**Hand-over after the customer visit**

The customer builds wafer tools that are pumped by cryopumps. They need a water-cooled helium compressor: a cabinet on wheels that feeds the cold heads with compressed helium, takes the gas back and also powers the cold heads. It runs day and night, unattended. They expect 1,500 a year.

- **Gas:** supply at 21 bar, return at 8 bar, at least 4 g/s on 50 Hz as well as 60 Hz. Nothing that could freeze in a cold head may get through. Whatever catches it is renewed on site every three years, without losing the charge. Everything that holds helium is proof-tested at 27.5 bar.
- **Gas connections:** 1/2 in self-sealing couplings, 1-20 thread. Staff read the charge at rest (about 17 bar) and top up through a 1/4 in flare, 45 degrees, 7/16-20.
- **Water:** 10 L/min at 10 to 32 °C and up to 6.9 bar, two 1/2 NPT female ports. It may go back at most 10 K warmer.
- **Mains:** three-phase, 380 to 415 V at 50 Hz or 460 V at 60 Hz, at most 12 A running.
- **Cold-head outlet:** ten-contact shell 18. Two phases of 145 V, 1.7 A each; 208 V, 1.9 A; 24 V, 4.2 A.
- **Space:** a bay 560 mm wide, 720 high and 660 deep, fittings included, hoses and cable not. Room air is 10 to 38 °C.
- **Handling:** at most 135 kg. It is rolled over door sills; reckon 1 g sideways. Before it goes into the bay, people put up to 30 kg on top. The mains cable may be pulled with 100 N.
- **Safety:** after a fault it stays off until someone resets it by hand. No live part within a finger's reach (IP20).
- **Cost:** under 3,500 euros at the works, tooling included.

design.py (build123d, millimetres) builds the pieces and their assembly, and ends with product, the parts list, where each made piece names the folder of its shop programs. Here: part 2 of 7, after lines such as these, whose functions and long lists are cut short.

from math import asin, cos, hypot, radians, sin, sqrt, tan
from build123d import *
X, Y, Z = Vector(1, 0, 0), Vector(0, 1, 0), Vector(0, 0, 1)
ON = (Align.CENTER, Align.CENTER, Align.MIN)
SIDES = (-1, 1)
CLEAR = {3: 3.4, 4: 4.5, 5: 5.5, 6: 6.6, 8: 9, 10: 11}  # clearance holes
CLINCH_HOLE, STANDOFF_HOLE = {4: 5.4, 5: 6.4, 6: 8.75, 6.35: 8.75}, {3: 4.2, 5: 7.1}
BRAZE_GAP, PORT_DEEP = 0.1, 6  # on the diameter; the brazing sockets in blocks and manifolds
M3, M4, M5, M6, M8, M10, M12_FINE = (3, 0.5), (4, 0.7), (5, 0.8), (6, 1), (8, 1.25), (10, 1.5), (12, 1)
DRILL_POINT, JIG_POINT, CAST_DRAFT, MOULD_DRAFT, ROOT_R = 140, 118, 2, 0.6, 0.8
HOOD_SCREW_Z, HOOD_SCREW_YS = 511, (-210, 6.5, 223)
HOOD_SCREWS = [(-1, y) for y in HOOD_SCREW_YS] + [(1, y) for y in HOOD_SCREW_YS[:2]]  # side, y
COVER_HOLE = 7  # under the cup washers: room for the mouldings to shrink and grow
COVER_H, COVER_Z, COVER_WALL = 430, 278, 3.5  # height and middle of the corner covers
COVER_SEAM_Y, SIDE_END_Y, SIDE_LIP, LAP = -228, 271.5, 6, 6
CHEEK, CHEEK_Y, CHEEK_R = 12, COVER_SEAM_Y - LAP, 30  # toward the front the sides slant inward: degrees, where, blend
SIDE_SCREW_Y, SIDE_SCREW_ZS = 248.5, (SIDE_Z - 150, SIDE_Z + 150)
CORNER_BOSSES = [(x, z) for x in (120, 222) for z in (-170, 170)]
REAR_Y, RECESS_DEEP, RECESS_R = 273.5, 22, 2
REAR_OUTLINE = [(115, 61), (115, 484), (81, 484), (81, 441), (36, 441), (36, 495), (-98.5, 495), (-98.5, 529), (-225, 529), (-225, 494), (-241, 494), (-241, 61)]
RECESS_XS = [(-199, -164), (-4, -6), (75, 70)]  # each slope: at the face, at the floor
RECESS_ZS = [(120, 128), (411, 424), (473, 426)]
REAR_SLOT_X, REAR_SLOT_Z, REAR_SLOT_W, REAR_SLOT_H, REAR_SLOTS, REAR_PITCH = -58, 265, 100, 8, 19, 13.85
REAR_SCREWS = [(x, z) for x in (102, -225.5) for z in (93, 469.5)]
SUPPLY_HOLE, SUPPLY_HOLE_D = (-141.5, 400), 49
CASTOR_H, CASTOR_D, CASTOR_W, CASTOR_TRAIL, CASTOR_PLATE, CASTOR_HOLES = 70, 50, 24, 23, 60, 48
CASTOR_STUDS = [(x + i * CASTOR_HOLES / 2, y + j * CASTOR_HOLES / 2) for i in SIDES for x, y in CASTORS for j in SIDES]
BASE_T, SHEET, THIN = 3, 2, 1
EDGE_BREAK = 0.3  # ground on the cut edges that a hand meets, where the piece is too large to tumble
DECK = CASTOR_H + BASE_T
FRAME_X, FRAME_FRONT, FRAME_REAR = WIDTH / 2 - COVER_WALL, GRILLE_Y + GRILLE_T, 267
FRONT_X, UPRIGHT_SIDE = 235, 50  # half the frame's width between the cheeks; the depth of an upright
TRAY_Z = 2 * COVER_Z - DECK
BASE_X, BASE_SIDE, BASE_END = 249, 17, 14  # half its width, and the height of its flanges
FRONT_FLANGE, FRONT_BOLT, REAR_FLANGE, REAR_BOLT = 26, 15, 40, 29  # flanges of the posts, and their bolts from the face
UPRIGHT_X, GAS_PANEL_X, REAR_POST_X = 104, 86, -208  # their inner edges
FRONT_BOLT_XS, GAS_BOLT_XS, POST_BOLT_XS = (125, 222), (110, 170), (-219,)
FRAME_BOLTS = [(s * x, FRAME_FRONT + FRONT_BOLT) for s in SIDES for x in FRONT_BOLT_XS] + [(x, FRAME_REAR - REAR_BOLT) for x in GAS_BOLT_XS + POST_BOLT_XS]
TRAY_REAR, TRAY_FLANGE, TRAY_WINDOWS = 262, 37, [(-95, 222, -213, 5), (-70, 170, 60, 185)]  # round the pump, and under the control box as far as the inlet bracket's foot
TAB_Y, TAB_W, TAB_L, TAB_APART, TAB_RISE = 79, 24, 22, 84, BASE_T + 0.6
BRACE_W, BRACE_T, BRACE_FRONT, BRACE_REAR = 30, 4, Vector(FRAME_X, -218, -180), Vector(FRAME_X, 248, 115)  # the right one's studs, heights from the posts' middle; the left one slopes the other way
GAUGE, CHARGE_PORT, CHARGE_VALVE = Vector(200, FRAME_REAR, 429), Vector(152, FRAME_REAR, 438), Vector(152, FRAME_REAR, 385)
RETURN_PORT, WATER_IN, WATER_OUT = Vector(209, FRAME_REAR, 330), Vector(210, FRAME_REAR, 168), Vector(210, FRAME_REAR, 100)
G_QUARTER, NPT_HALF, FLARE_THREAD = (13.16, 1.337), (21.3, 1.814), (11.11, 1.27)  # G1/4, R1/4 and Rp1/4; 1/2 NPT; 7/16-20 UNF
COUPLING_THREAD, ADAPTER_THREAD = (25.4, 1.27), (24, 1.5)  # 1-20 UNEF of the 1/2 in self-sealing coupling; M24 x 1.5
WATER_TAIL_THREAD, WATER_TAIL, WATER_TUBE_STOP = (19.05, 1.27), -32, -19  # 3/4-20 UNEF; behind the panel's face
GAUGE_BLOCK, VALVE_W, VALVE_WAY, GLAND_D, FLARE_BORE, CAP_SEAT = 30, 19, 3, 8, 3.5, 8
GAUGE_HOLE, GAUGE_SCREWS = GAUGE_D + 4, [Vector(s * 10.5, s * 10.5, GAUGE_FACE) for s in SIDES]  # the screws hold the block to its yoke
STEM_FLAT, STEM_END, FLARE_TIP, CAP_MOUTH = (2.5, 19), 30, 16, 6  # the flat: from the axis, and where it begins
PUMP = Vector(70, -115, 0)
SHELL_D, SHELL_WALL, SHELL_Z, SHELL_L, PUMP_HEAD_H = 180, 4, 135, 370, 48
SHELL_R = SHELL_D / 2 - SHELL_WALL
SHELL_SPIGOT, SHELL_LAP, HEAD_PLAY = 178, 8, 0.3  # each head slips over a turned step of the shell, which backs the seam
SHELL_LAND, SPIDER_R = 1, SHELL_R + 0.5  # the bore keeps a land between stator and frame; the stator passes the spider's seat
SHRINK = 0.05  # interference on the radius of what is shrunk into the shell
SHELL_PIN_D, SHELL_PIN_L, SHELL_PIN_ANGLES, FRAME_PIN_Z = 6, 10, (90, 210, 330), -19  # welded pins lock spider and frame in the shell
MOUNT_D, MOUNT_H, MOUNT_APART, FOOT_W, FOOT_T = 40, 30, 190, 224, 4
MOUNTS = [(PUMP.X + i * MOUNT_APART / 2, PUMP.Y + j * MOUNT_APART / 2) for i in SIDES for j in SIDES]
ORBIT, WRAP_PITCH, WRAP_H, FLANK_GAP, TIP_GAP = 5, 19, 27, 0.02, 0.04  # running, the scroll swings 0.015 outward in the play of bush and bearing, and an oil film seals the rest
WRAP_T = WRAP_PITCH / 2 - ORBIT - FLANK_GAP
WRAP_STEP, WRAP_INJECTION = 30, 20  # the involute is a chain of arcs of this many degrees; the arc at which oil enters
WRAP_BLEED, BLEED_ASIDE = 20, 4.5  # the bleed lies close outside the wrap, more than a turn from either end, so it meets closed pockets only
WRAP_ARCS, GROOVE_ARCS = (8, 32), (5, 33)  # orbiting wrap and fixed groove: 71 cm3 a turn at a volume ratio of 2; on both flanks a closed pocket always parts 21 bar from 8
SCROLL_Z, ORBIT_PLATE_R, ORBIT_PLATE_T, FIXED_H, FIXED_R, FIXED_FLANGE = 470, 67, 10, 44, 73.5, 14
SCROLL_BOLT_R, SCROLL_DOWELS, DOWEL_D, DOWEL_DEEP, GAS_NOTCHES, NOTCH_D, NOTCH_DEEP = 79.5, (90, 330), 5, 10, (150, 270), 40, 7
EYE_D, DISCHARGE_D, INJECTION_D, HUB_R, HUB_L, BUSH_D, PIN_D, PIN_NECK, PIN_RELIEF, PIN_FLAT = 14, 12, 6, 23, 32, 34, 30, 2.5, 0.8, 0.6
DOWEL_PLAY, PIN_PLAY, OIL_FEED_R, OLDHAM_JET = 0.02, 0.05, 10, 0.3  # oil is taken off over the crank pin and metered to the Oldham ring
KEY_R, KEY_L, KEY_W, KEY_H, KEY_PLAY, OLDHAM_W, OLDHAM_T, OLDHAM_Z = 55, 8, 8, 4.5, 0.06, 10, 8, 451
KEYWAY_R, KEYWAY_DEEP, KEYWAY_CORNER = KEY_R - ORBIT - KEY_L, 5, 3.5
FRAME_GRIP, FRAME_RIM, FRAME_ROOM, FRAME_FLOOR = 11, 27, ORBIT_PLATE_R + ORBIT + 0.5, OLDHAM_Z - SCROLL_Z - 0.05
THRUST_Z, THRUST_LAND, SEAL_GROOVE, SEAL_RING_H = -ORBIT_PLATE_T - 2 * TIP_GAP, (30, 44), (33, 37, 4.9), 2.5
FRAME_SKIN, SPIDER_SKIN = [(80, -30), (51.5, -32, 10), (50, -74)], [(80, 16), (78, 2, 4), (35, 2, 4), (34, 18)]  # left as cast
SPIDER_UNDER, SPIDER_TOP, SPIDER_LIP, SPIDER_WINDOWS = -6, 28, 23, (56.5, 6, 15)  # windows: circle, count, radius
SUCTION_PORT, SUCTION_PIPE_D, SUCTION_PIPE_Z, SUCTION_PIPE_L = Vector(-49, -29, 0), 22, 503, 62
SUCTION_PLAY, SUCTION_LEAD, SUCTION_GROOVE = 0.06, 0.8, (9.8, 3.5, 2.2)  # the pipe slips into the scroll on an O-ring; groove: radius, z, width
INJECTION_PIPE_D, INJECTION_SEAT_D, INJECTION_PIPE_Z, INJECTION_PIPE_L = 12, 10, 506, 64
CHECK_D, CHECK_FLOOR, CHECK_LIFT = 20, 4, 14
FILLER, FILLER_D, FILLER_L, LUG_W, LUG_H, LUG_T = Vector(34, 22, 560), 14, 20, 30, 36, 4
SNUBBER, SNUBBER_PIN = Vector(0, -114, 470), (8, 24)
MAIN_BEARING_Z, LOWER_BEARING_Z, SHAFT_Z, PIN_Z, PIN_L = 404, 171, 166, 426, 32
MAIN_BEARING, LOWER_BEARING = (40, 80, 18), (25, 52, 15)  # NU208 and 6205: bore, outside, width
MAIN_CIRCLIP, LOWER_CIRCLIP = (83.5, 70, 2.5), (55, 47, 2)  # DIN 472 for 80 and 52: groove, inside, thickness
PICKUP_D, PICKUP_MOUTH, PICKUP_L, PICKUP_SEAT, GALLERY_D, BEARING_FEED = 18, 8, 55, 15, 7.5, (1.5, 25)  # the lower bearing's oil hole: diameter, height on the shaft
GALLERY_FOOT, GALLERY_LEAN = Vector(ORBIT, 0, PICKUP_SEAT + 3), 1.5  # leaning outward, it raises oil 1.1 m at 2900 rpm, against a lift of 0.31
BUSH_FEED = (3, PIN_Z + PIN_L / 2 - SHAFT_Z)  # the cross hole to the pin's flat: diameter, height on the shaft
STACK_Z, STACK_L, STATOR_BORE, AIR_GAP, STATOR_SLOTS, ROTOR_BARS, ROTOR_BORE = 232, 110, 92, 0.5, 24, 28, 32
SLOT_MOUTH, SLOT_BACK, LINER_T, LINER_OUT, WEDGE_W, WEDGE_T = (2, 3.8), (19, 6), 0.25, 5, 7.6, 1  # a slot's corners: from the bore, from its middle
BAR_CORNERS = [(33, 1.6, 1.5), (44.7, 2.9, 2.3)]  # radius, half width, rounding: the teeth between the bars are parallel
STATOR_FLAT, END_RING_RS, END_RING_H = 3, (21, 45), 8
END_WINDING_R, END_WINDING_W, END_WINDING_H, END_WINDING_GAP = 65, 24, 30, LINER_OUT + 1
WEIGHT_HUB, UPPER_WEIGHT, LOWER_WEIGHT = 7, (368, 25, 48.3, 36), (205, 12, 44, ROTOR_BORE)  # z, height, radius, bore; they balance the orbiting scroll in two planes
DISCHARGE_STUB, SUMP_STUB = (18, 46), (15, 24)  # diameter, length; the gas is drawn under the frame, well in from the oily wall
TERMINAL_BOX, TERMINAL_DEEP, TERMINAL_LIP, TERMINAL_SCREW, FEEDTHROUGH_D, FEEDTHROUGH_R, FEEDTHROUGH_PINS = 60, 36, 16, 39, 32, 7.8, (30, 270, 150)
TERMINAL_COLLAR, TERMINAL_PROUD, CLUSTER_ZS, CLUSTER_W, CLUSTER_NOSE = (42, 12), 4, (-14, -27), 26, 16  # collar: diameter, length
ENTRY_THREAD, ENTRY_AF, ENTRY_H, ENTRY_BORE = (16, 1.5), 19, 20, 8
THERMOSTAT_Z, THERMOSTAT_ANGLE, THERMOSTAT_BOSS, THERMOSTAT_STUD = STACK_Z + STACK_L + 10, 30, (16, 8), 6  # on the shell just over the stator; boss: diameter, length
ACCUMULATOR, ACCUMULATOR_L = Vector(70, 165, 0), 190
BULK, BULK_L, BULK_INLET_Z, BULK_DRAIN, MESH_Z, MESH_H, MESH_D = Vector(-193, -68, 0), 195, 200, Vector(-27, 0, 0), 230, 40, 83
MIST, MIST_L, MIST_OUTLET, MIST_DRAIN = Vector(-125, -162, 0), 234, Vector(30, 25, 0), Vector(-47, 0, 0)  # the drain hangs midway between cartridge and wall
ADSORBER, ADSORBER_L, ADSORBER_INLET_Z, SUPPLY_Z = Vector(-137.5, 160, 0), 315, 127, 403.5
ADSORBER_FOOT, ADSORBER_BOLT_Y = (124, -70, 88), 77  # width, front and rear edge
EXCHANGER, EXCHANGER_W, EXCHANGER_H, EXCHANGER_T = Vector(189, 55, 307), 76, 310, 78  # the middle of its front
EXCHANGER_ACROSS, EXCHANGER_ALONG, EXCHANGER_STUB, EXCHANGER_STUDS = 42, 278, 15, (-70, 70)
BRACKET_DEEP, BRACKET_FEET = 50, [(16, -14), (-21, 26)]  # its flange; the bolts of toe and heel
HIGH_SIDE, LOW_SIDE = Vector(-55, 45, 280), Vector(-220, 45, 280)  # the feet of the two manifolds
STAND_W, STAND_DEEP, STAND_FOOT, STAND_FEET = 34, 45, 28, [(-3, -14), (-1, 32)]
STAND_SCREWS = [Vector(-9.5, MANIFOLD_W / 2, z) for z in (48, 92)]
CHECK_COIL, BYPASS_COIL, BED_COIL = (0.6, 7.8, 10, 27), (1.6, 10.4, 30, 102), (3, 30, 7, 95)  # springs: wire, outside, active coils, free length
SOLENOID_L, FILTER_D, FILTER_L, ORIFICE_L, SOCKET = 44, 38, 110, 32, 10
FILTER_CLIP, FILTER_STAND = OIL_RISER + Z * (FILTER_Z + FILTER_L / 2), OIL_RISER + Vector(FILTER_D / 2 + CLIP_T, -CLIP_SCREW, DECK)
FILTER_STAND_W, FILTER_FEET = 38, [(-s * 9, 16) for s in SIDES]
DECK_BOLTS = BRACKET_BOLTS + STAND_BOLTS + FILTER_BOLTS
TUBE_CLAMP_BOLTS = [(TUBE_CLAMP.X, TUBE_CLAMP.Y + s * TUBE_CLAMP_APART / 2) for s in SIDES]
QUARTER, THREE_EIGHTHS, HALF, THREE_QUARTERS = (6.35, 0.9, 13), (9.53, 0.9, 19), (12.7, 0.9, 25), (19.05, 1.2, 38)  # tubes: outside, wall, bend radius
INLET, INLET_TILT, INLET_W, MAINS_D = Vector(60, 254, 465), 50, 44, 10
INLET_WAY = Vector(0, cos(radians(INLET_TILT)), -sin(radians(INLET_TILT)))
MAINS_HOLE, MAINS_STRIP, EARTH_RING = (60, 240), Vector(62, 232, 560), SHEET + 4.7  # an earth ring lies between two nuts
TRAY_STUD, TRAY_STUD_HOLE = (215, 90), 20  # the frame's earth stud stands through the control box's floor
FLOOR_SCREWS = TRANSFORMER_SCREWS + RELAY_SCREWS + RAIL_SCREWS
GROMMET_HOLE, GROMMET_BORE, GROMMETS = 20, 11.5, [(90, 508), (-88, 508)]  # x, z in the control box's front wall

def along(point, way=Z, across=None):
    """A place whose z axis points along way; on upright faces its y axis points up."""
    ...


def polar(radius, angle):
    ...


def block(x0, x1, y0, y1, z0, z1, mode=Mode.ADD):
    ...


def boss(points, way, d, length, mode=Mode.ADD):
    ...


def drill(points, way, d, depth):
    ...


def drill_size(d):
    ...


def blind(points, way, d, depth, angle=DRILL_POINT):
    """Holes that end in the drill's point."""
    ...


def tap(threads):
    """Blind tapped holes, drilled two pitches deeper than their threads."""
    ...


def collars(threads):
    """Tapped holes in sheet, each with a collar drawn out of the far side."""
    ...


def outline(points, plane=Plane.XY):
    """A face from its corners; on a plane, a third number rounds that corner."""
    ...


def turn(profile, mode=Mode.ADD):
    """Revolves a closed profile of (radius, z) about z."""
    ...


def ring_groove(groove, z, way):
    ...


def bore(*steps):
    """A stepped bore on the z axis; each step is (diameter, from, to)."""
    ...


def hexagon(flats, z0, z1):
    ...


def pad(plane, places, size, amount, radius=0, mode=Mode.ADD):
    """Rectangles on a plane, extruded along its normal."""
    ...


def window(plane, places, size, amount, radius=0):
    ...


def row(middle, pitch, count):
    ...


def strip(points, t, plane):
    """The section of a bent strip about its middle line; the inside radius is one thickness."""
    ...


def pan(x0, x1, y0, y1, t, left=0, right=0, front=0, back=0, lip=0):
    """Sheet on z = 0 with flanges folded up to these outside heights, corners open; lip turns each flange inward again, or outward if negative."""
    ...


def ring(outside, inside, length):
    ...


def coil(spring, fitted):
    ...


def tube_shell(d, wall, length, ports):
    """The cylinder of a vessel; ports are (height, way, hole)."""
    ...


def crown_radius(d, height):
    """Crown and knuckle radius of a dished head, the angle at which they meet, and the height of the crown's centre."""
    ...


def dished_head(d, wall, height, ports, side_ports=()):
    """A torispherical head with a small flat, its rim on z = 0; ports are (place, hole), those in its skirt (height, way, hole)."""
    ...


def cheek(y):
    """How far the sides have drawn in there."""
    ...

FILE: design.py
def recess(wall):
    """The L-shaped hollow of the rear cover, or with wall the bulge behind it; it blends into a patch of the face."""
    def level(k):
        (left, right, arm), (low, step, top) = [[pair[k] + (pair[0] - pair[1]) / abs(pair[0] - pair[1]) * wall * RECESS_DEEP / (hypot(pair[0] - pair[1], RECESS_DEEP) + abs(pair[0] - pair[1]))
                                                 for pair in pairs] for pairs in (RECESS_XS, RECESS_ZS)]
        return [Vector(x, -wall - k * RECESS_DEEP, z) for x, z in ((left, low), (right, low), (right, step), (arm, step), (arm, top), (left, top))]
    mouth, floor = level(0), level(1)
    (x0, _, z0), (x1, _, z1), margin = mouth[0], mouth[4], 3 * RECESS_R
    with BuildPart() as hollow:
        block(x0 - margin, x1 + margin, -wall, COVER_WALL - wall, z0 - margin, z1 + margin)
        add(Solid(Shell([outline(mouth), outline(floor), *[outline([mouth[k - 1], mouth[k], floor[k], floor[k - 1]]) for k in range(6)]])).fix())
        fillet(hollow.edges(Select.LAST), RECESS_R)
    return hollow.part


def make_rear_cover():
    """Face on y = 0, heights as in the cabinet."""
    rim = REAR_Y - FRAME_REAR
    with BuildPart() as cover:
        with BuildSketch(Plane.XZ.offset(rim)) as edge:
            Polygon(*REAR_OUTLINE, align=None)
            fillet(edge.vertices(), 2)
        extrude(amount=-rim, taper=1)
        with BuildSketch(Plane.XZ.offset(rim)):
            Polygon(*REAR_OUTLINE, align=None)
            offset(amount=-3, kind=Kind.INTERSECTION)
        extrude(amount=COVER_WALL - rim, mode=Mode.SUBTRACT)
        fillet(cover.faces().filter_by(Axis.Y).sort_by(Axis.Y)[1].edges(), ROOT_R)
        add(recess(COVER_WALL))
        add(recess(0), mode=Mode.SUBTRACT)
        (x1, z0), (x0, z1) = REAR_OUTLINE[3], REAR_OUTLINE[5]
        window(Plane.XZ, [((x0 + x1) / 2, z1)], (x1 - x0, 2 * (z1 - z0)), 2 * RECESS_DEEP, 2)  # the notch round the cable clamp
        window(Plane.XZ.offset(RECESS_DEEP), [(REAR_SLOT_X, z) for z in row(REAR_SLOT_Z, REAR_PITCH, REAR_SLOTS)], (REAR_SLOT_W, REAR_SLOT_H), COVER_WALL, 1.5)
        drill([(SUPPLY_HOLE[0], 0, SUPPLY_HOLE[1])], -Y, SUPPLY_HOLE_D, 2 * RECESS_DEEP)
        with Locations(*[along((x, 0, z), -Y) for x, z in REAR_SCREWS]):
            Cone(5.5, 5.3, rim, align=ON)
        drill([(x, 0, z) for x, z in REAR_SCREWS], -Y, COVER_HOLE, rim)
    return cover.part


# Frame

def folded_base():
    """The deck's top on z = 0."""
    with BuildPart() as base:
        add(mirror(pan(-BASE_X, BASE_X, FRAME_FRONT, FRAME_REAR, BASE_T, BASE_SIDE, BASE_SIDE, BASE_END, BASE_END), Plane.XY, mode=Mode.PRIVATE))
        for s in SIDES:  # the corner covers reach down past the deck
            block(s * FRONT_X, s * BASE_X, FRAME_FRONT, COVER_SEAM_Y + 1, 0, -BASE_SIDE, Mode.SUBTRACT)
        drill(CASTOR_STUDS, -Z, 6, BASE_T)
        drill(FRAME_BOLTS, -Z, CLEAR[6], BASE_T)
        drill(DECK_BOLTS + TUBE_CLAMP_BOLTS + [ADSORBER + Y * ADSORBER_BOLT_Y], -Z, CLINCH_HOLE[6], BASE_T)
        drill(MOUNTS, -Z, CLEAR[8], BASE_T)
        drill([ACCUMULATOR, BULK, MIST], -Z, CLEAR[10], BASE_T)
        for x in row(ADSORBER.X, TAB_APART, 2):  # lanced tabs over the adsorber's foot
            window(Plane.XY, [(x, TAB_Y + TAB_L / 2)], (TAB_W, TAB_L), -BASE_T)
            rise, heel = BASE_T + TAB_RISE, BASE_T / 2 * tan(radians(22.5))
            tip = TAB_L - rise * (sqrt(2) - 1)
            tab = [(-1, 0), (-heel, 0), (rise - heel, rise), (tip, rise), (tip, TAB_RISE), (rise + heel, TAB_RISE), (heel, -BASE_T), (-1, -BASE_T)]
            extrude(outline([(TAB_Y + y, z) for y, z in tab], Plane.YZ.offset(x)), TAB_W / 2, both=True)
    return base.part


def base_rims(base):
    """The lower edges of the flanges."""
    return base.edges().filter_by(Plane.XY).filter_by_position(Axis.Z, -BASE_SIDE - 1, 1 - BASE_END)


def base_ends(base):
    """The upright edges at the flanges' ends."""
    return base.edges().filter_by(Axis.Z).filter_by_position(Axis.Z, -BASE_SIDE, -2 * BASE_T)


def make_base():
    with BuildPart() as base:
        add(folded_base())
        chamfer(base_rims(base.part) + base_ends(base.part), EDGE_BREAK)
    return base.part


def post(x0, x1, ends, bolt_xs, bolt_y, **sides):
    """A post about its middle height, its face on y = 0 and its flanges toward -y; both ends take clinch nuts."""
    with BuildPart() as part:
        add(Plane.XZ * pan(x0, x1, DECK - COVER_Z, COVER_Z - DECK, SHEET, front=ends, back=ends, **sides))
        drill([(x, -bolt_y, DECK - COVER_Z) for x in bolt_xs], Z, CLINCH_HOLE[6], TRAY_Z - DECK)
    return part.part


def make_front_upright():
    """Drawn as the left-hand one, seen from behind. Both ends are alike, so it serves either side; its outer flange follows the cheek and backs the side cover."""
    face, side, kink = -SHEET / 2, FRAME_X - SHEET / 2, FRAME_FRONT - CHEEK_Y - SHEET / 2
    with BuildPart() as upright:
        add(post(UPRIGHT_X, FRONT_X, FRONT_FLANGE, FRONT_BOLT_XS, FRONT_BOLT))
        extrude(strip([(UPRIGHT_X, face), (side - cheek(FRAME_FRONT), face), (side, kink), (side, -UPRIGHT_SIDE)], SHEET, Plane.XY), COVER_Z - DECK - 2 * SHEET, both=True)
        drill([(x, 0, z) for x, z in CORNER_BOSSES], -Y, CLEAR[5], SHEET)
        drill([(FRAME_X, FRAME_FRONT - BRACE_FRONT.Y, -BRACE_FRONT.Z)], -X, M6[0], SHEET)
    return upright.part


def make_rear_post():
    with BuildPart() as rear:
        add(post(-FRAME_X, REAR_POST_X, REAR_FLANGE, POST_BOLT_XS, REAR_BOLT, left=30))
        drill([(x, 0, z - COVER_Z) for x, z in REAR_SCREWS[2:]], -Y, CLINCH_HOLE[5], SHEET)
        drill([(-FRAME_X, SIDE_SCREW_Y - FRAME_REAR, z - COVER_Z) for z in SIDE_SCREW_ZS], X, CLINCH_HOLE[5], SHEET)
        drill([(-FRAME_X, BRACE_REAR.Y - FRAME_REAR, -BRACE_REAR.Z)], X, M6[0], SHEET)
    return rear.part


def make_gas_panel():
    middle = Vector(0, FRAME_REAR, COVER_Z)
    with BuildPart() as panel:
        add(post(GAS_PANEL_X, FRAME_X, REAR_FLANGE, GAS_BOLT_XS, REAR_BOLT, left=14, right=30))
        drill([(x, 0, z - COVER_Z) for x, z in REAR_SCREWS[:2]], -Y, CLINCH_HOLE[5], SHEET)
        drill([(FRAME_X, SIDE_SCREW_Y - FRAME_REAR, z - COVER_Z) for z in SIDE_SCREW_ZS], -X, CLINCH_HOLE[5], SHEET)
        drill([BRACE_REAR - Y * FRAME_REAR], -X, M6[0], SHEET)
        for place, d in ((GAUGE, GAUGE_HOLE), (CHARGE_VALVE, 12.5), (RETURN_PORT, ADAPTER_THREAD[0] + 0.5), *[(place, WATER_TAIL_THREAD[0] + 0.45) for place in (WATER_IN, WATER_OUT)]):
            drill([place - middle], -Y, d, SHEET)
        window(Plane.XZ, [(CHARGE_PORT.X, CHARGE_PORT.Z - COVER_Z)], (16, 16), SHEET)
    return panel.part


def make_brace():
    """A diagonal inside the posts' flanges; it keeps the frame from racking fore and aft. It swings about its front stud and hooks over the rear one"""
    apart = (BRACE_REAR - BRACE_FRONT).length
    with BuildPart() as brace:
        with BuildSketch():
            SlotCenterToCenter(apart, BRACE_W)
            with Locations((apart / 2, BRACE_W / 2)):
                Rectangle(CLEAR[6], BRACE_W, mode=Mode.SUBTRACT)
        extrude(amount=BRACE_T)
        drill([X * x for x in row(0, apart, 2)], Z, CLEAR[6], BRACE_T)
    return brace.part


def folded_tray():
    with BuildPart() as tray:
        add(pan(-FRAME_X, FRAME_X, FRAME_FRONT, TRAY_REAR, SHEET, TRAY_FLANGE, TRAY_FLANGE, TRAY_FLANGE))
        for x0, x1, y0, y1 in TRAY_WINDOWS:
            window(Plane.XY, [((x0 + x1) / 2, (y0 + y1) / 2)], (x1 - x0, y1 - y0), SHEET, 10)
        for s in SIDES:  # room for the cheeks
            block(s * FRONT_X, s * FRAME_X, FRAME_FRONT, COVER_SEAM_Y, 0, TRAY_FLANGE, Mode.SUBTRACT)
        drill(FRAME_BOLTS, Z, CLEAR[6], SHEET)
        collars(THREADS["Top tray"])
        drill(FLOOR_SCREWS, Z, 8, SHEET)  # the collars and screws in the boxes' floors pass
        drill([MAINS_HOLE], Z, 28, SHEET)
        drill([TRAY_STUD], Z, M5[0], SHEET)
        drill([PUMP + Y * SNUBBER.Y], Z, GROMMET_HOLE, SHEET)
        for s, y in HOOD_SCREWS:
            drill([(s * FRAME_X, y, HOOD_SCREW_Z - TRAY_Z)], X * -s, CLINCH_HOLE[5], SHEET)
    return tray.part


def tray_rims(tray):
    """Both edges of the rear end, which shows over the gas panel."""
    return tray.faces().filter_by(Plane.XZ).sort_by(Axis.Y)[-1].edges().group_by(SortBy.LENGTH)[-1]


def make_top_tray():
    with BuildPart() as tray:
        add(folded_tray())
        chamfer(tray_rims(tray.part), EDGE_BREAK)
    return tray.part


def make_inlet_bracket():
    """About the middle of the knockout; spot welded under the tray."""
    up, middle, under = X.cross(INLET_WAY), INLET_WAY * -BASE_T / 2, TRAY_Z - INLET.Z - BASE_T / 2
    top, low = middle + up * 15, middle - up * 26
    with BuildPart() as bracket:
        extrude(strip([(top.Y, top.Z), (low.Y, low.Z), (-44, low.Z), (-44, under), (-66, under)], BASE_T, Plane.YZ), INLET_W / 2, both=True)
        drill([(0, 0, 0)], -INLET_WAY, 22.2, BASE_T)  # 1/2 in conduit knockout
    return bracket.part


def stand(wide, deep, height, side, feet):
    """An upright angle with its face on y = 0 and its flange on that side; the face is folded out into a toe, the flange in into a heel."""
    t, edge = BASE_T, side * wide / 2
    flange = edge - side * t / 2
    with BuildPart() as angle:
        extrude(strip([(-edge, t / 2), (flange, t / 2), (flange, deep)], t, Plane.XY.offset(2 * t)), height - 2 * t, dir=Z)
        extrude(strip([(t / 2, 3 * t), (t / 2, t / 2), (t - STAND_FOOT, t / 2)], t, Plane.YZ.offset(-edge)), wide - 2 * t, dir=X * side)
        extrude(strip([(flange, 3 * t), (flange, t / 2), (edge - side * STAND_FOOT, t / 2)], t, Plane.XZ.offset(-2 * t)), deep - 2 * t, dir=Y)
        drill(feet, Z, CLEAR[6], t)
    return angle.part


def make_exchanger_bracket():
    with BuildPart() as bracket:
        add(stand(EXCHANGER_W, BRACKET_DEEP, EXCHANGER.Z - DECK + EXCHANGER_STUDS[1] + 20, -1, BRACKET_FEET))
        drill([(0, 0, EXCHANGER.Z - DECK + z) for z in EXCHANGER_STUDS], Y, CLEAR[6], BASE_T)
        window(Plane.XZ, [(EXCHANGER_W / 2, WATER_IN.Z - DECK)], (EXCHANGER_W - EXCHANGER_ACROSS + 24, 24), -BASE_T, 6)  # the water stub passes
    return bracket.part


def make_manifold_stand():
    with BuildPart() as part:
        add(stand(STAND_W, STAND_DEEP, HIGH_SIDE.Z - DECK + STAND_SCREWS[1].Z + 12, 1, STAND_FEET))
        drill([(x, 0, HIGH_SIDE.Z - DECK + z) for x, _, z in STAND_SCREWS], Y, CLEAR[5], BASE_T)
    return part.part


def make_filter_stand():
    with BuildPart() as part:
        add(pan(-FILTER_STAND_W / 2, FILTER_STAND_W / 2, 0, STAND_FOOT, BASE_T, front=FILTER_CLIP.Z - DECK + 12))
        drill(FILTER_FEET, Z, CLEAR[6], BASE_T)
        drill([Z * (FILTER_CLIP.Z - DECK)], Y, CLINCH_HOLE[5], BASE_T)
    return part.part


def make_castor_plate():
    with BuildPart() as plate:
        pad(Plane.XY, [(0, 0)], (CASTOR_PLATE, CASTOR_PLATE), -2, 5)
        with GridLocations(CASTOR_HOLES, CASTOR_HOLES, 2, 2):
            Hole(3.1)
        turn([(0, -2), (14.4, -2), (18.4, -5.6), (4, -5.6), (4, -12.2), (5.8, -12.2), (3.6, -14), (0, -14)])  # upper race and king pin
    return plate.part


def make_castor_fork():
    axle = Vector(-CASTOR_TRAIL, 0, CASTOR_D / 2 - CASTOR_H)
    with BuildPart() as fork:
        extrude(strip([(-13.5, -CASTOR_H), (-13.5, -11), (13.5, -11), (13.5, -CASTOR_H)], 2, Plane.YZ), CASTOR_D, both=True)
        with BuildSketch(Plane.XZ) as side:
            Polygon((20, -9), (-20, -9), (axle.X - 10, axle.Z - 8), (axle.X + 4, axle.Z - 8), (20, -18), align=None)
            fillet(side.vertices().group_by(Axis.Y)[0], 7)
        extrude(amount=CASTOR_D, both=True, mode=Mode.INTERSECT)
        turn([(0, -10), (20, -10), (18.4, -5.7), (0, -5.7)])  # lower race
        bore((8.2, 0, -13))
        boss([axle - Y * 17], Y, 6, 34)
        for s in SIDES:
            boss([axle + Y * s * 14.5], Y * s, 10, 4)
    return fork.part


def make_castor_wheel():
    with BuildPart() as wheel:
        Cylinder(CASTOR_D / 2, CASTOR_W)
        fillet(wheel.edges().filter_by(GeomType.CIRCLE), 3)
        bore((34, 4, CASTOR_W), (34, -4, -CASTOR_W))
        Cylinder(7.4, 24.6)
        Hole(3.05)
    return wheel.part


# Scroll pump

def wrap_point(arc, share=0.5, aside=0):
    """A point of the wrap's middle line, or aside of it: a string unwinds from a regular polygon whose girth is the pitch."""
    side = WRAP_PITCH * WRAP_STEP / 360
    return polar(side / 2 / sin(radians(WRAP_STEP / 2)), arc * WRAP_STEP) + polar(arc * side + aside, (arc + share - 0.5) * WRAP_STEP - 90)


def wrap(width, arcs):
    """The spiral band of that width from its first arc to its last, with round ends."""
    first, last = arcs
    with BuildSketch() as band:
        with BuildLine():
            for s in SIDES:
                for arc in range(first, last + 1):
                    ThreePointArc(*[wrap_point(arc, share, s * width / 2) for share in (0, 0.5, 1)])
            for arc, share, way in ((first, 0, -1), (last, 1, 1)):
                tip = wrap_point(arc, share) + polar(way * width / 2, (arc + share - 0.5) * WRAP_STEP)
                ThreePointArc(wrap_point(arc, share, -width / 2), tip, wrap_point(arc, share, width / 2))
        make_face()
    return band.sketch


EYE = wrap_point(GROOVE_ARCS[0], 0) * 0.3  # where both pockets meet
NOTCHES = [polar(SHELL_R + NOTCH_D / 2 - NOTCH_DEEP, angle) for angle in GAS_NOTCHES]  # ways past the rim, from the top head down to the motor, away from the discharge stub
BLEED = wrap_point(WRAP_BLEED, aside=BLEED_ASIDE)
BLEED_WAY, BLEED_D, BLEED_L = BLEED.normalized(), 2, round(ORBIT_PLATE_R - BLEED.length) + 2
BLEED_MOUTH = BLEED_WAY * ORBIT_PLATE_R - Z * ORBIT_PLATE_T / 2
OIL_FEED_MOUTH, OIL_FEED_L = Vector(-ORBIT_PLATE_R, 0, -ORBIT_PLATE_T / 2), ORBIT_PLATE_R - OIL_FEED_R + 2


def keyways(way, reach):
    """Two slots for the Oldham ring's keys, out to that radius."""
    with BuildSketch() as slots:
        with PolarLocations((KEYWAY_R + reach) / 2, 2, X.get_angle(way)):
            RectangleRounded(reach - KEYWAY_R, KEY_W, KEYWAY_CORNER)
    return slots.sketch


def keys(way):
    with BuildSketch() as pair:
        with PolarLocations(KEY_R, 2, X.get_angle(way)):
            RectangleRounded(KEY_L, KEY_W - KEY_PLAY, 0.5)
    return pair.sketch


FRAME_KEYWAYS, SCROLL_KEYWAYS = (X, 2 * KEY_R - KEYWAY_R), (Y, ORBIT_PLATE_R + KEY_W)


def scroll_bolts(z):
    return [polar(SCROLL_BOLT_R, angle) + Z * z for angle in range(0, 360, 60)]

def make_fixed_scroll():
    with BuildPart() as scroll:
        turn([(0, 0), (SHELL_R - 1, 0), (SHELL_R - 0.5, 0.5), (SHELL_R - 0.5, FIXED_FLANGE), (FIXED_R, FIXED_FLANGE), (FIXED_R, FIXED_H - 1), (FIXED_R - 1, FIXED_H), (0, FIXED_H)])
        extrude(wrap(WRAP_PITCH - WRAP_T, GROOVE_ARCS), WRAP_H, dir=Z, mode=Mode.SUBTRACT)
        drill([EYE], Z, EYE_D, WRAP_H)
        drill([EYE], Z, DISCHARGE_D, FIXED_H)
        drill([SUCTION_PORT + Z * CHECK_FLOOR], Z, CHECK_D, FIXED_H)
        drill([SUCTION_PORT + Z * (SUCTION_PIPE_Z - SCROLL_Z)], Z, SUCTION_PIPE_D, FIXED_H)
        chamfer(scroll.edges(Select.LAST).sort_by(Axis.Z)[-1], SUCTION_LEAD)
        drill([wrap_point(WRAP_INJECTION)], Z, INJECTION_D, FIXED_H)
        drill([wrap_point(WRAP_INJECTION) + Z * (INJECTION_PIPE_Z - SCROLL_Z)], Z, INJECTION_SEAT_D, FIXED_H)
        drill(scroll_bolts(0), Z, CLEAR[6], FIXED_FLANGE)
        drill([polar(SCROLL_BOLT_R, angle) for angle in SCROLL_DOWELS], Z, DOWEL_D + DOWEL_PLAY, FIXED_FLANGE)
        drill(NOTCHES, Z, NOTCH_D, FIXED_FLANGE)
    return scroll.part


def make_orbiting_scroll():
    """The plate's top on z = 0. A plugged passage bleeds a middle pressure to the room outside the seal ring, which presses the tips home;
    a second one feeds oil to that room, for the Oldham ring's keys, and the oil leaves by the bleed."""
    under, hub = -ORBIT_PLATE_T, -ORBIT_PLATE_T - HUB_L
    with BuildPart() as scroll:
        turn([(0, 0), (ORBIT_PLATE_R, 0), (ORBIT_PLATE_R, under), (HUB_R, under), (HUB_R, hub + 0.5), (HUB_R - 0.5, hub), (BUSH_D / 2 + 0.5, hub), (BUSH_D / 2, hub + 1), (BUSH_D / 2, under), (0, under)])
        extrude(wrap(WRAP_T, WRAP_ARCS), WRAP_H, dir=Z)
        extrude(Pos(0, 0, under) * keyways(*SCROLL_KEYWAYS), KEY_H, mode=Mode.SUBTRACT)
        drill([BLEED], -Z, BLEED_D, ORBIT_PLATE_T / 2)
        drill([BLEED_WAY * KEY_R + Z * under], Z, BLEED_D, ORBIT_PLATE_T / 2)
        blind([BLEED_MOUTH], -BLEED_WAY, M4[0] - M4[1], BLEED_L, JIG_POINT)
        drill([(-OIL_FEED_R, 0, under)], Z, BLEED_D, ORBIT_PLATE_T / 2)
        drill([OIL_FEED_MOUTH], X, M4[0] - M4[1], OIL_FEED_L)
        tap(THREADS["Orbiting scroll"])
    return scroll.part


def make_oil_jet():
    with BuildPart() as jet:
        add(make_set_screw(4, 4))
        bore((OLDHAM_JET, 0, -4))
    return jet.part


def make_oldham_ring():
    with BuildPart() as oldham:
        add(ring(2 * KEY_R + OLDHAM_W, 2 * KEY_R - OLDHAM_W, OLDHAM_T))
        extrude(keys(X), -KEY_H)
        extrude(Pos(0, 0, OLDHAM_T) * keys(Y), KEY_H)
    return oldham.part


def shell_pins(z):
    """Where each pin is flush with the shell, and the way in."""
    return [(polar(SHELL_D / 2, angle) + Z * z, polar(-1, angle)) for angle in SHELL_PIN_ANGLES]


def pin_holes(z):
    for mouth, way in shell_pins(z):
        blind([mouth], way, SHELL_PIN_D, SHELL_PIN_L, JIG_POINT)


SHELL_PINS = shell_pins(LOWER_BEARING_Z) + shell_pins(SCROLL_Z + FRAME_PIN_Z)


def make_pump_frame():
    """The face under the fixed scroll on z = 0."""
    rim, seat, shoulder, end = SHELL_R + SHRINK, MAIN_BEARING[1] / 2 - 0.02, MAIN_BEARING_Z + MAIN_BEARING[2] - SCROLL_Z, FRAME_SKIN[-1][1]  # seat P7: the load turns with the crank
    inner, outer = THRUST_LAND
    with BuildPart() as frame:
        turn([(FRAME_ROOM, 0), (SHELL_R - 0.5, 0), (SHELL_R - 0.5, -FRAME_GRIP), (rim, -FRAME_GRIP - 1), (rim, 1 - FRAME_RIM), (SHELL_R - 0.3, -FRAME_RIM), (FRAME_SKIN[0][0], -FRAME_RIM), *FRAME_SKIN,
              (seat + 1, end), (seat, end + 2), (seat, shoulder), (36, shoulder), (36, shoulder + 2), (inner, shoulder + 2), (inner, THRUST_Z), (outer, THRUST_Z), (outer, FRAME_FLOOR), (FRAME_ROOM, FRAME_FLOOR)])
        ring_groove(SEAL_GROOVE, THRUST_Z, -1)
        ring_groove((seat - 1, MAIN_CIRCLIP[0] / 2, MAIN_CIRCLIP[2] + 0.15), MAIN_BEARING_Z - SCROLL_Z + 0.15, -1)
        extrude(keyways(*FRAME_KEYWAYS), FRAME_FLOOR - KEYWAY_DEEP, mode=Mode.SUBTRACT)
        tap(THREADS["Pump frame"])
        drill([polar(SCROLL_BOLT_R, angle) for angle in SCROLL_DOWELS], -Z, DOWEL_D, DOWEL_DEEP)
        blind([polar(SCROLL_BOLT_R, angle) for angle in SCROLL_DOWELS], -Z, DOWEL_D - 0.2, DOWEL_DEEP + 2)
        drill(NOTCHES, -Z, NOTCH_D, FRAME_RIM + 4)
        pin_holes(FRAME_PIN_Z)
    return frame.part


def make_seal_ring():
    """Parts the discharge pressure round the hub from the middle pressure outside it; an O-ring presses it up."""
    return ring(2 * SEAL_GROOVE[1] - 0.1, 2 * SEAL_GROOVE[0] + 0.1, SEAL_RING_H)


def spider_windows():
    """The oil falls back through them to the sump."""
    circle, count, radius = SPIDER_WINDOWS
    with BuildSketch(Plane.XY.offset(2 * SPIDER_UNDER)) as windows:
        with PolarLocations(circle, count):
            Circle(radius)
    extrude(windows.sketch, SPIDER_TOP, taper=-CAST_DRAFT, mode=Mode.SUBTRACT)


def make_bearing_spider():
    """The bearing's underside on z = 0."""
    rim, seat, wide, (_, top), (hub, step) = SPIDER_R + SHRINK, LOWER_BEARING[1] / 2, LOWER_BEARING[2], SPIDER_SKIN[0], SPIDER_SKIN[-1]
    with BuildPart() as spider:
        turn([(seat + 0.5, SPIDER_UNDER), (rim - 0.5, SPIDER_UNDER), (rim, SPIDER_UNDER + 0.5), (rim, top - 1), (rim - 0.2, top), *SPIDER_SKIN, (hub - 2, step), (hub - 2, SPIDER_TOP),
              (SPIDER_LIP, SPIDER_TOP), (SPIDER_LIP, wide), (seat, wide), (seat, 0.15), (27.5, 0.15), (27.5, -2), (seat, -2), (seat, SPIDER_UNDER + 1)])  # seat J7, groove for a circlip DIN 472
        spider_windows()
        pin_holes(0)
    return spider.part


SHAFT_SEATS = [(d, z0 - SHAFT_Z, z1 - SHAFT_Z) for d, z0, z1 in (  # ground: lower bearing k5, rotor, upper weight, main bearing m5
    (LOWER_BEARING[0] + 0.01, SHAFT_Z + 1, LOWER_BEARING_Z + LOWER_BEARING[2]), (ROTOR_BORE + 0.05, LOWER_WEIGHT[0] - 1, STACK_Z + STACK_L),
    (UPPER_WEIGHT[3] + 0.05, UPPER_WEIGHT[0] - 1, UPPER_WEIGHT[0] + UPPER_WEIGHT[1]), (MAIN_BEARING[0] + 0.02, MAIN_BEARING_Z, PIN_Z))]
SHAFT_RELIEFS = [(d, z1 - 2) for d, _, z1 in SHAFT_SEATS[:-1]] + [SHAFT_SEATS[-1][:2]]  # the wheel runs out at each shoulder
CRANK_PIN = (PIN_D - PIN_PLAY, PIN_Z - SHAFT_Z, PIN_Z + PIN_L - SHAFT_Z)
GALLERY_WAY = Vector(sin(radians(GALLERY_LEAN)), 0, cos(radians(GALLERY_LEAN)))


def gallery_point(z):
    return GALLERY_FOOT + GALLERY_WAY * (z - GALLERY_FOOT.Z) / GALLERY_WAY.Z


def make_crankshaft():
    """Its lower end on z = 0, the crank pin toward +x. The gallery slings the oil up; 0.2 l/min or more pass the cross hole, the pin's unloaded flat and the main bearing."""
    (lower, l0, l1), (rotor, r0, r1), (upper, u0, u1), (main, m0, m1) = SHAFT_SEATS
    pin, root, top = CRANK_PIN
    steps = [(lower - 1, 0), (lower, l0), (lower, l1), (31, l1), (31, r0 - 2), (rotor, r0), (rotor, r1), (35.5, r1), (35.5, u0 - 1), (upper, u0), (upper, u1), (48, u1), (48, m0), (main, m0), (main, m1)]
    with BuildPart() as shaft:
        turn([(0, 0), *[(d / 2, z) for d, z in steps], (0, root)])
        for d, z in SHAFT_RELIEFS:
            ring_groove((d / 2 - 0.3, d / 2 + 1, 2), z, 1)
        boss([(ORBIT, 0, root)], Z, pin - 2 * PIN_RELIEF, PIN_NECK)
        boss([(ORBIT, 0, root + PIN_NECK)], Z, pin, PIN_L - PIN_NECK)
        chamfer(shaft.edges().sort_by(Axis.Z)[-1], 0.8)
        block(ORBIT + pin / 2 - PIN_FLAT, PIN_D, -PIN_D, PIN_D, root + PIN_NECK, top, Mode.SUBTRACT)
        turn([(0, 0), (PICKUP_D / 2 + 0.5, 0), (PICKUP_D / 2, 0.9), (PICKUP_D / 2, GALLERY_FOOT.Z), (0, GALLERY_FOOT.Z)], Mode.SUBTRACT)
        drill([GALLERY_FOOT - GALLERY_WAY], GALLERY_WAY, GALLERY_D, top)
        for d, z in (BEARING_FEED, BUSH_FEED):
            drill([gallery_point(z)], X, d, PIN_D)
    return shaft.part


def weight(height, radius, hole):
    """A half disc toward +x on a hub, with a set screw opposite."""
    hub = hole / 2 + WEIGHT_HUB
    with BuildPart() as part:
        with BuildSketch():
            Circle(radius)
            Rectangle(radius, 2 * radius, align=(Align.MIN, Align.CENTER), mode=Mode.INTERSECT)
            Circle(hub)
        extrude(amount=height)
        fillet([e for e in part.edges().filter_by(Axis.Z) if abs(abs(e.center().Y) - hub) < 0.1], 6)
        bore((hole, 0, height))
        drill([(0, 0, height / 2)], -X, 5, hub)
    return part.part


def make_upper_weight():
    return weight(*UPPER_WEIGHT[1:])


def make_lower_weight():
    return weight(*LOWER_WEIGHT[1:])


def make_oil_pickup():
    """Oil enters on the axis and is slung outward to the wall."""
    r, top = PICKUP_D / 2, PICKUP_L + PICKUP_SEAT
    with BuildPart() as tube:
        turn([(0, 0), (5, 0), (r + 1, 5), (r + 1, PICKUP_L), (r + SHRINK, PICKUP_L), (r + SHRINK, top - 1), (r - 0.3, top), (0, top)])
        blind([Z * top], -Z, PICKUP_D - 2, top - 6)
        bore((PICKUP_MOUTH, 0, top))
    return tube.part


def slot_corners(less, wedge=0):
    (near, narrow), (far, wide) = SLOT_MOUTH, SLOT_BACK
    flare = (wide - narrow) / (far - near)
    half = [(x, narrow + flare * (x - near) - less * hypot(1, flare)) for x in (near + wedge, far - less)]
    return [(x, -y) for x, y in half] + half[::-1]


def stator_slots(less, wedge=0):
    with BuildSketch() as slots:
        with PolarLocations(STATOR_BORE / 2, STATOR_SLOTS):
            Polygon(*slot_corners(less, wedge), align=None)
    return slots.sketch


def make_slot_liner():
    """The stator's bore on x = 0."""
    with BuildPart() as liner:
        extrude(strip(slot_corners(LINER_T / 2, WEDGE_T), LINER_T, Plane.XY), STACK_L + 2 * LINER_OUT, dir=Z)
    return liner.part


def make_slot_wedge():
    with BuildPart() as wedge:
        Box(WEDGE_T, WEDGE_W, STACK_L + 2 * LINER_OUT, align=ON)
    return wedge.part


def make_stator_core(stock=0):
    with BuildPart() as core:
        with BuildSketch():
            Circle(SHELL_R + SHRINK + stock)
            Rectangle(2 * (SHELL_R - STATOR_FLAT), 2 * (SHELL_R - STATOR_FLAT), mode=Mode.INTERSECT)  # flats let the oil fall to the sump
            Circle(STATOR_BORE / 2, mode=Mode.SUBTRACT)
            add(stator_slots(0), mode=Mode.SUBTRACT)
            with PolarLocations(STATOR_BORE / 2, STATOR_SLOTS):
                Rectangle(6, 2.5, mode=Mode.SUBTRACT)
        extrude(amount=STACK_L)
    return core.part


def make_stator_winding():
    """The room that the coils and their laced end turns fill, with the film between the phases"""
    out, into = END_WINDING_GAP + END_WINDING_H / 2, END_WINDING_GAP + 8
    with BuildPart() as winding:
        with BuildSketch(Plane.XZ):
            with Locations((END_WINDING_R, -out), (END_WINDING_R, STACK_L + out)):
                RectangleRounded(END_WINDING_W, END_WINDING_H, 6)
        revolve(axis=Axis.Z)
        extrude(Pos(0, 0, -into) * stator_slots(LINER_T + 0.05, WEDGE_T), STACK_L + 2 * into)
    return winding.part


def rotor_bars():
    with BuildSketch() as bars:
        with PolarLocations(0, ROTOR_BARS):
            add(outline([(r, -half, corner) for r, half, corner in BAR_CORNERS] + BAR_CORNERS[::-1]))
    return bars.sketch


def make_rotor_core(stock=0):
    with BuildPart() as core:
        with BuildSketch():
            Circle(STATOR_BORE / 2 - AIR_GAP + stock)
            Circle(ROTOR_BORE / 2 - stock, mode=Mode.SUBTRACT)
            add(rotor_bars(), mode=Mode.SUBTRACT)
        extrude(amount=STACK_L)
    return core.part


def make_rotor_cage():
    inner, outer = END_RING_RS
    with BuildPart() as cage:
        extrude(rotor_bars(), STACK_L)
        for z, way in ((0, -1), (STACK_L, 1)):
            turn([(inner, z), (outer, z), (outer - 1, z + way * END_RING_H), (inner + 1, z + way * END_RING_H)])
    return cage.part


def make_main_bearing_outer():
    """NU208: the outer ring's ribs keep rollers and cage."""
    with BuildPart() as outer:
        turn([(33.8, 0), (39, 0), (40, 1), (40, 17), (39, 18), (33.8, 18)])
        boss([polar(30.27, angle) + Z * 3 for angle in range(0, 360, 24)], Z, 11, 12)
        turn([(28.8, 1), (31.2, 1), (31.2, 17), (28.8, 17)])  # cage
    return outer.part


def make_main_bearing_inner():
    with BuildPart() as inner:  # its bevels lead the rollers on
        turn([(20.6, 0), (24.2, 0), (24.75, 2), (24.75, 16), (24.2, 18), (20.6, 18), (20, 17.4), (20, 0.6)])
    return inner.part


def make_lower_bearing_outer():
    with BuildPart() as outer:  # 6205
        turn([(21.5, 0), (26, 0), (26, 15), (21.5, 15), (21.5, 14.7), (16.85, 14.7), (16.85, 0.3), (21.5, 0.3)])
    return outer.part


def make_lower_bearing_inner():
    return ring(33.6, 25, 15)


def make_circlip(outside, inside, thickness):
    with BuildPart() as clip:
        add(ring(outside, inside, thickness))
        block(0, outside, -outside / 8, outside / 8, 0, thickness, Mode.SUBTRACT)
    return clip.part


def make_crank_bush():
    return ring(BUSH_D, PIN_D, 30)


def make_pump_shell():
    """Bored for the spider, the stator and the frame, and turned for both heads, each up to a shoulder."""
    spider, stator, frame = [z - SHELL_Z for z in (LOWER_BEARING_Z + SPIDER_SKIN[0][1], STACK_Z + STACK_L, SCROLL_Z - FRAME_RIM)]
    with BuildPart() as shell:
        add(tube_shell(*SHELLS["pump"]))
        turn([(0, 0), (SPIDER_R + 0.4, 0), (SPIDER_R, 1.5), (SPIDER_R, spider), (SHELL_R, spider), (SHELL_R, stator), (0, stator)], Mode.SUBTRACT)
        turn([(0, frame), (SHELL_R, frame), (SHELL_R, SHELL_L - 1.5), (SHELL_R + 0.4, SHELL_L), (0, SHELL_L)], Mode.SUBTRACT)
        for end, way in ((0, 1), (SHELL_L, -1)):
            ring_groove((SHELL_SPIGOT / 2, SHELL_D, SHELL_LAP), end, way)
    return shell.part


def make_pump_bottom():
    return dished_head(*HEADS["pump bottom"])


def make_pump_top():
    return dished_head(*HEADS["pump top"])


def make_pump_foot():
    """The bottom head sits in its round window."""
    d, _, height = PUMP_HEAD
    crown, knuckle, angle, centre = crown_radius(d, height)
    past_skirt = SHELL_Z + SHELL_LAP - DECK - MOUNT_H - FOOT_T - centre - (crown - knuckle) * cos(angle)
    with BuildPart() as foot:
        pad(Plane.XY, [(0, 0)], (FOOT_W, FOOT_W), FOOT_T, 17)
        Hole(d / 2 - knuckle + sqrt(knuckle ** 2 - past_skirt ** 2))
        with GridLocations(MOUNT_APART, MOUNT_APART, 2, 2):
            Hole(CLEAR[8] / 2)
    return foot.part


def stub_bore(tube):
    return round(tube[0] - 2.7)


def stub(d, length, tube):
    """A plain nozzle with a brazing socket at its top."""
    with BuildPart() as part:
        Cylinder(d / 2, length, align=ON)
        chamfer(part.edges().sort_by(Axis.Z)[0], 0.5)
        bore((stub_bore(tube), 0, length), (port(tube), length - SOCKET, length))
    return part.part


def make_discharge_stub():
    return stub(*DISCHARGE_STUB, HALF)


def make_sump_stub():
    return stub(*SUMP_STUB, THREE_EIGHTHS)


def make_suction_pipe():
    """Its weld in the top head holds it down on the seat's shoulder. A copper chill stands in the bore for that one short pass, and the fluororubber ring stays under 150 C."""
    root, z, wide = SUCTION_GROOVE
    with BuildPart() as pipe:
        add(stub(SUCTION_PIPE_D - SUCTION_PLAY, SUCTION_PIPE_L, THREE_QUARTERS))
        ring_groove((root, SUCTION_PIPE_D, wide), z, 1)
    return pipe.part


def make_injection_pipe():
    """Pressed into the fixed scroll up to its shoulder."""
    seat, r, shoulder, top = (INJECTION_SEAT_D + 0.03) / 2, INJECTION_PIPE_D / 2, SCROLL_Z + FIXED_H - INJECTION_PIPE_Z, INJECTION_PIPE_L
    with BuildPart() as pipe:
        turn([(0, 0), (seat - 0.5, 0), (seat, 0.5), (seat, shoulder), (r, shoulder), (r, top), (0, top)])
        blind([(0, 0, 0)], Z, INJECTION_D, top - 2 * SOCKET)
        bore((stub_bore(QUARTER), 0, top), (port(QUARTER), top - SOCKET, top))
    return pipe.part


def flare_nose(z):
    """SAE J513 1/4 in male flare, 45 degrees, from z up to its tip."""
    r = FLARE_THREAD[0] / 2
    turn([(0, z), (r, z), (r, FLARE_TIP - 3.5), (4.6, FLARE_TIP - 2.7), (4.6, FLARE_TIP - 2), (2.6, FLARE_TIP), (0, FLARE_TIP)])


def make_oil_filler():
    with BuildPart() as filler:
        boss([(0, 0, 0)], -Z, FILLER_D, FILLER_L)
        chamfer(filler.edges().filter_by(GeomType.CIRCLE), 0.5)
        flare_nose(0)
        bore((FLARE_BORE, -FILLER_L, FLARE_TIP))
    return filler.part


def make_lifting_lug():
    with BuildPart() as lug:
        with BuildSketch():
            Rectangle(LUG_W, LUG_H - LUG_W / 2, align=(Align.CENTER, Align.MIN))
            with Locations((0, LUG_H - LUG_W / 2)):
                Circle(LUG_W / 2)
                Circle(8, mode=Mode.SUBTRACT)
        extrude(amount=LUG_T)
    return lug.part


def make_snubber_lug():
    """About its pin, which stands free in a grommet of the tray and takes the pump's jolts off the lines."""
    with BuildPart() as lug:
        pad(Plane.XY, [(0, LUG_W / 2)], (LUG_W, 2 * LUG_W - 8), LUG_T, 10)
        drill([Y * -SNUBBER.Y], Z, SHELL_D, LUG_T)
        bore((SNUBBER_PIN[0] + 0.1, 0, LUG_T))
    return lug.part


def make_thermostat_boss():
    return ring(THERMOSTAT_BOSS[0], M4[0], THERMOSTAT_BOSS[1])


def make_pump_switch():
    """A snap disc in a brass cup with a stud."""
    with BuildPart() as switch:
        hexagon(17, 0, 4)
        boss([Z * 4], Z, 16, 9)
        shank(M4[0], THERMOSTAT_STUD)
        pad(Plane.XY.offset(13), [(0, s * 4.5) for s in SIDES], (6.3, 0.8), 8)
    return switch.part


def make_check_valve():
    """Its face on z = 0; the stem stops it on the floor of the suction port."""
    rim, stem = CHECK_D / 2 - 0.05, SUCTION_PIPE_Z - SCROLL_Z - CHECK_FLOOR - CHECK_LIFT
    with BuildPart() as valve:
        turn([(0, 0), (rim - 0.4, 0), (rim, -0.4), (rim, -4), (3.1, -4), (3.1, 0.4 - stem), (2.7, -stem), (0, -stem)])
    return valve.part


def make_check_spring():
    return coil(CHECK_COIL, SUCTION_PIPE_Z - SCROLL_Z - CHECK_FLOOR - 4)


def make_terminal_collar():
    """Welded into the shell, it gives the feedthrough and the terminal box a flat seat each."""
    return ring(TERMINAL_COLLAR[0], FEEDTHROUGH_D + 0.1, TERMINAL_COLLAR[1])


def make_feedthrough():
    """Three glass-sealed pins in a steel cup, whose flared rim is welded to the collar from inside; the collar's outer face on z = 0."""
    r, seat, tip = FEEDTHROUGH_D / 2, -TERMINAL_COLLAR[1], CLUSTER_ZS[1] + 2
    with BuildPart() as part:
        turn([(0, 2), (r, 2, 1), (r, seat), (r + 2, CLUSTER_ZS[0]), (0, CLUSTER_ZS[0])])
        boss([polar(FEEDTHROUGH_R, angle) + Z * tip for angle in FEEDTHROUGH_PINS], Z, 3.2, 14 - tip)
    return part.part


def make_cluster_block():
    """It shrouds the pins inside the shell and holds the motor's three leads."""
    with BuildPart() as cluster:
        pad(Plane.XY.offset(CLUSTER_ZS[0]), [((CLUSTER_NOSE - CLUSTER_W / 2) / 2, 0)], (CLUSTER_NOSE + CLUSTER_W / 2, CLUSTER_W), CLUSTER_ZS[1] - CLUSTER_ZS[0], 4)
        drill([polar(FEEDTHROUGH_R, angle) for angle in FEEDTHROUGH_PINS], -Z, 3.2, -CLUSTER_ZS[1] - 1.5)
    return cluster.part


def make_terminal_box():
    half = TERMINAL_BOX / 2
    with BuildPart() as box:
        add(pan(-half, half, -half, half, SHEET, front=TERMINAL_DEEP, back=TERMINAL_DEEP, lip=-TERMINAL_LIP))
        bore((FEEDTHROUGH_D + 2, 0, SHEET))
        drill([(0, s * TERMINAL_SCREW, TERMINAL_DEEP) for s in SIDES], -Z, CLINCH_HOLE[4], SHEET)
        drill([(0, half, TERMINAL_DEEP / 2)], -Y, ENTRY_THREAD[0] + 0.2, SHEET)
        drill([(0, -half, TERMINAL_DEEP / 2)], Y, 5, SHEET)  # earth stud
    return box.part


def make_terminal_lid():
    half = TERMINAL_BOX / 2
    with BuildPart() as lid:
        add(pan(-half - 2 * THIN, half + 2 * THIN, -half - TERMINAL_LIP, half + TERMINAL_LIP, THIN, left=TERMINAL_DEEP, right=TERMINAL_DEEP))
        drill([(0, s * TERMINAL_SCREW) for s in SIDES], Z, CLEAR[4], THIN)
    return lid.part


def make_terminal_gland():
    with BuildPart() as gland:
        boss([Z * -6], Z, ENTRY_THREAD[0], ENTRY_H + 6)
        fillet(gland.edges().sort_by(Axis.Z)[-1], 3)
        hexagon(ENTRY_AF, 0, 4)
        hexagon(ENTRY_AF, 8, ENTRY_H - 4)
        bore((ENTRY_BORE, 0, ENTRY_H), (12, -6, 8))
    return gland.part


def make_gland_nut():
    with BuildPart() as nut:
        hexagon(ENTRY_AF, 0, 3)
        bore((ENTRY_THREAD[0], 0, 3))
    return nut.part


def make_mount_foot():
    with BuildPart() as plate:
        turn([(4, 0), (MOUNT_D / 2, 0), (MOUNT_D / 2, 2), (6.5, 2), (6.5, 10), (4, 10)])
    return plate.part


def make_mount_rubber():
    with BuildPart() as rubber:
        turn([(6.5, 2), (MOUNT_D / 2, 2), (MOUNT_D / 2, MOUNT_H - 2), (0, MOUNT_H - 2), (0, 11), (6.5, 11)])
    return rubber.part


def make_mount_stud():
    with BuildPart() as plate:
        boss([(0, 0, MOUNT_H - 2)], Z, MOUNT_D, 2)
        boss([(0, 0, MOUNT_H)], Z, 8, 23)
    return plate.part


# Vessels

def port(tube):
    return drill_size(tube[0] + BRAZE_GAP)


PUMP_HEAD = (SHELL_SPIGOT + HEAD_PLAY + 2 * SHELL_WALL, SHELL_WALL, PUMP_HEAD_H + SHELL_LAP)
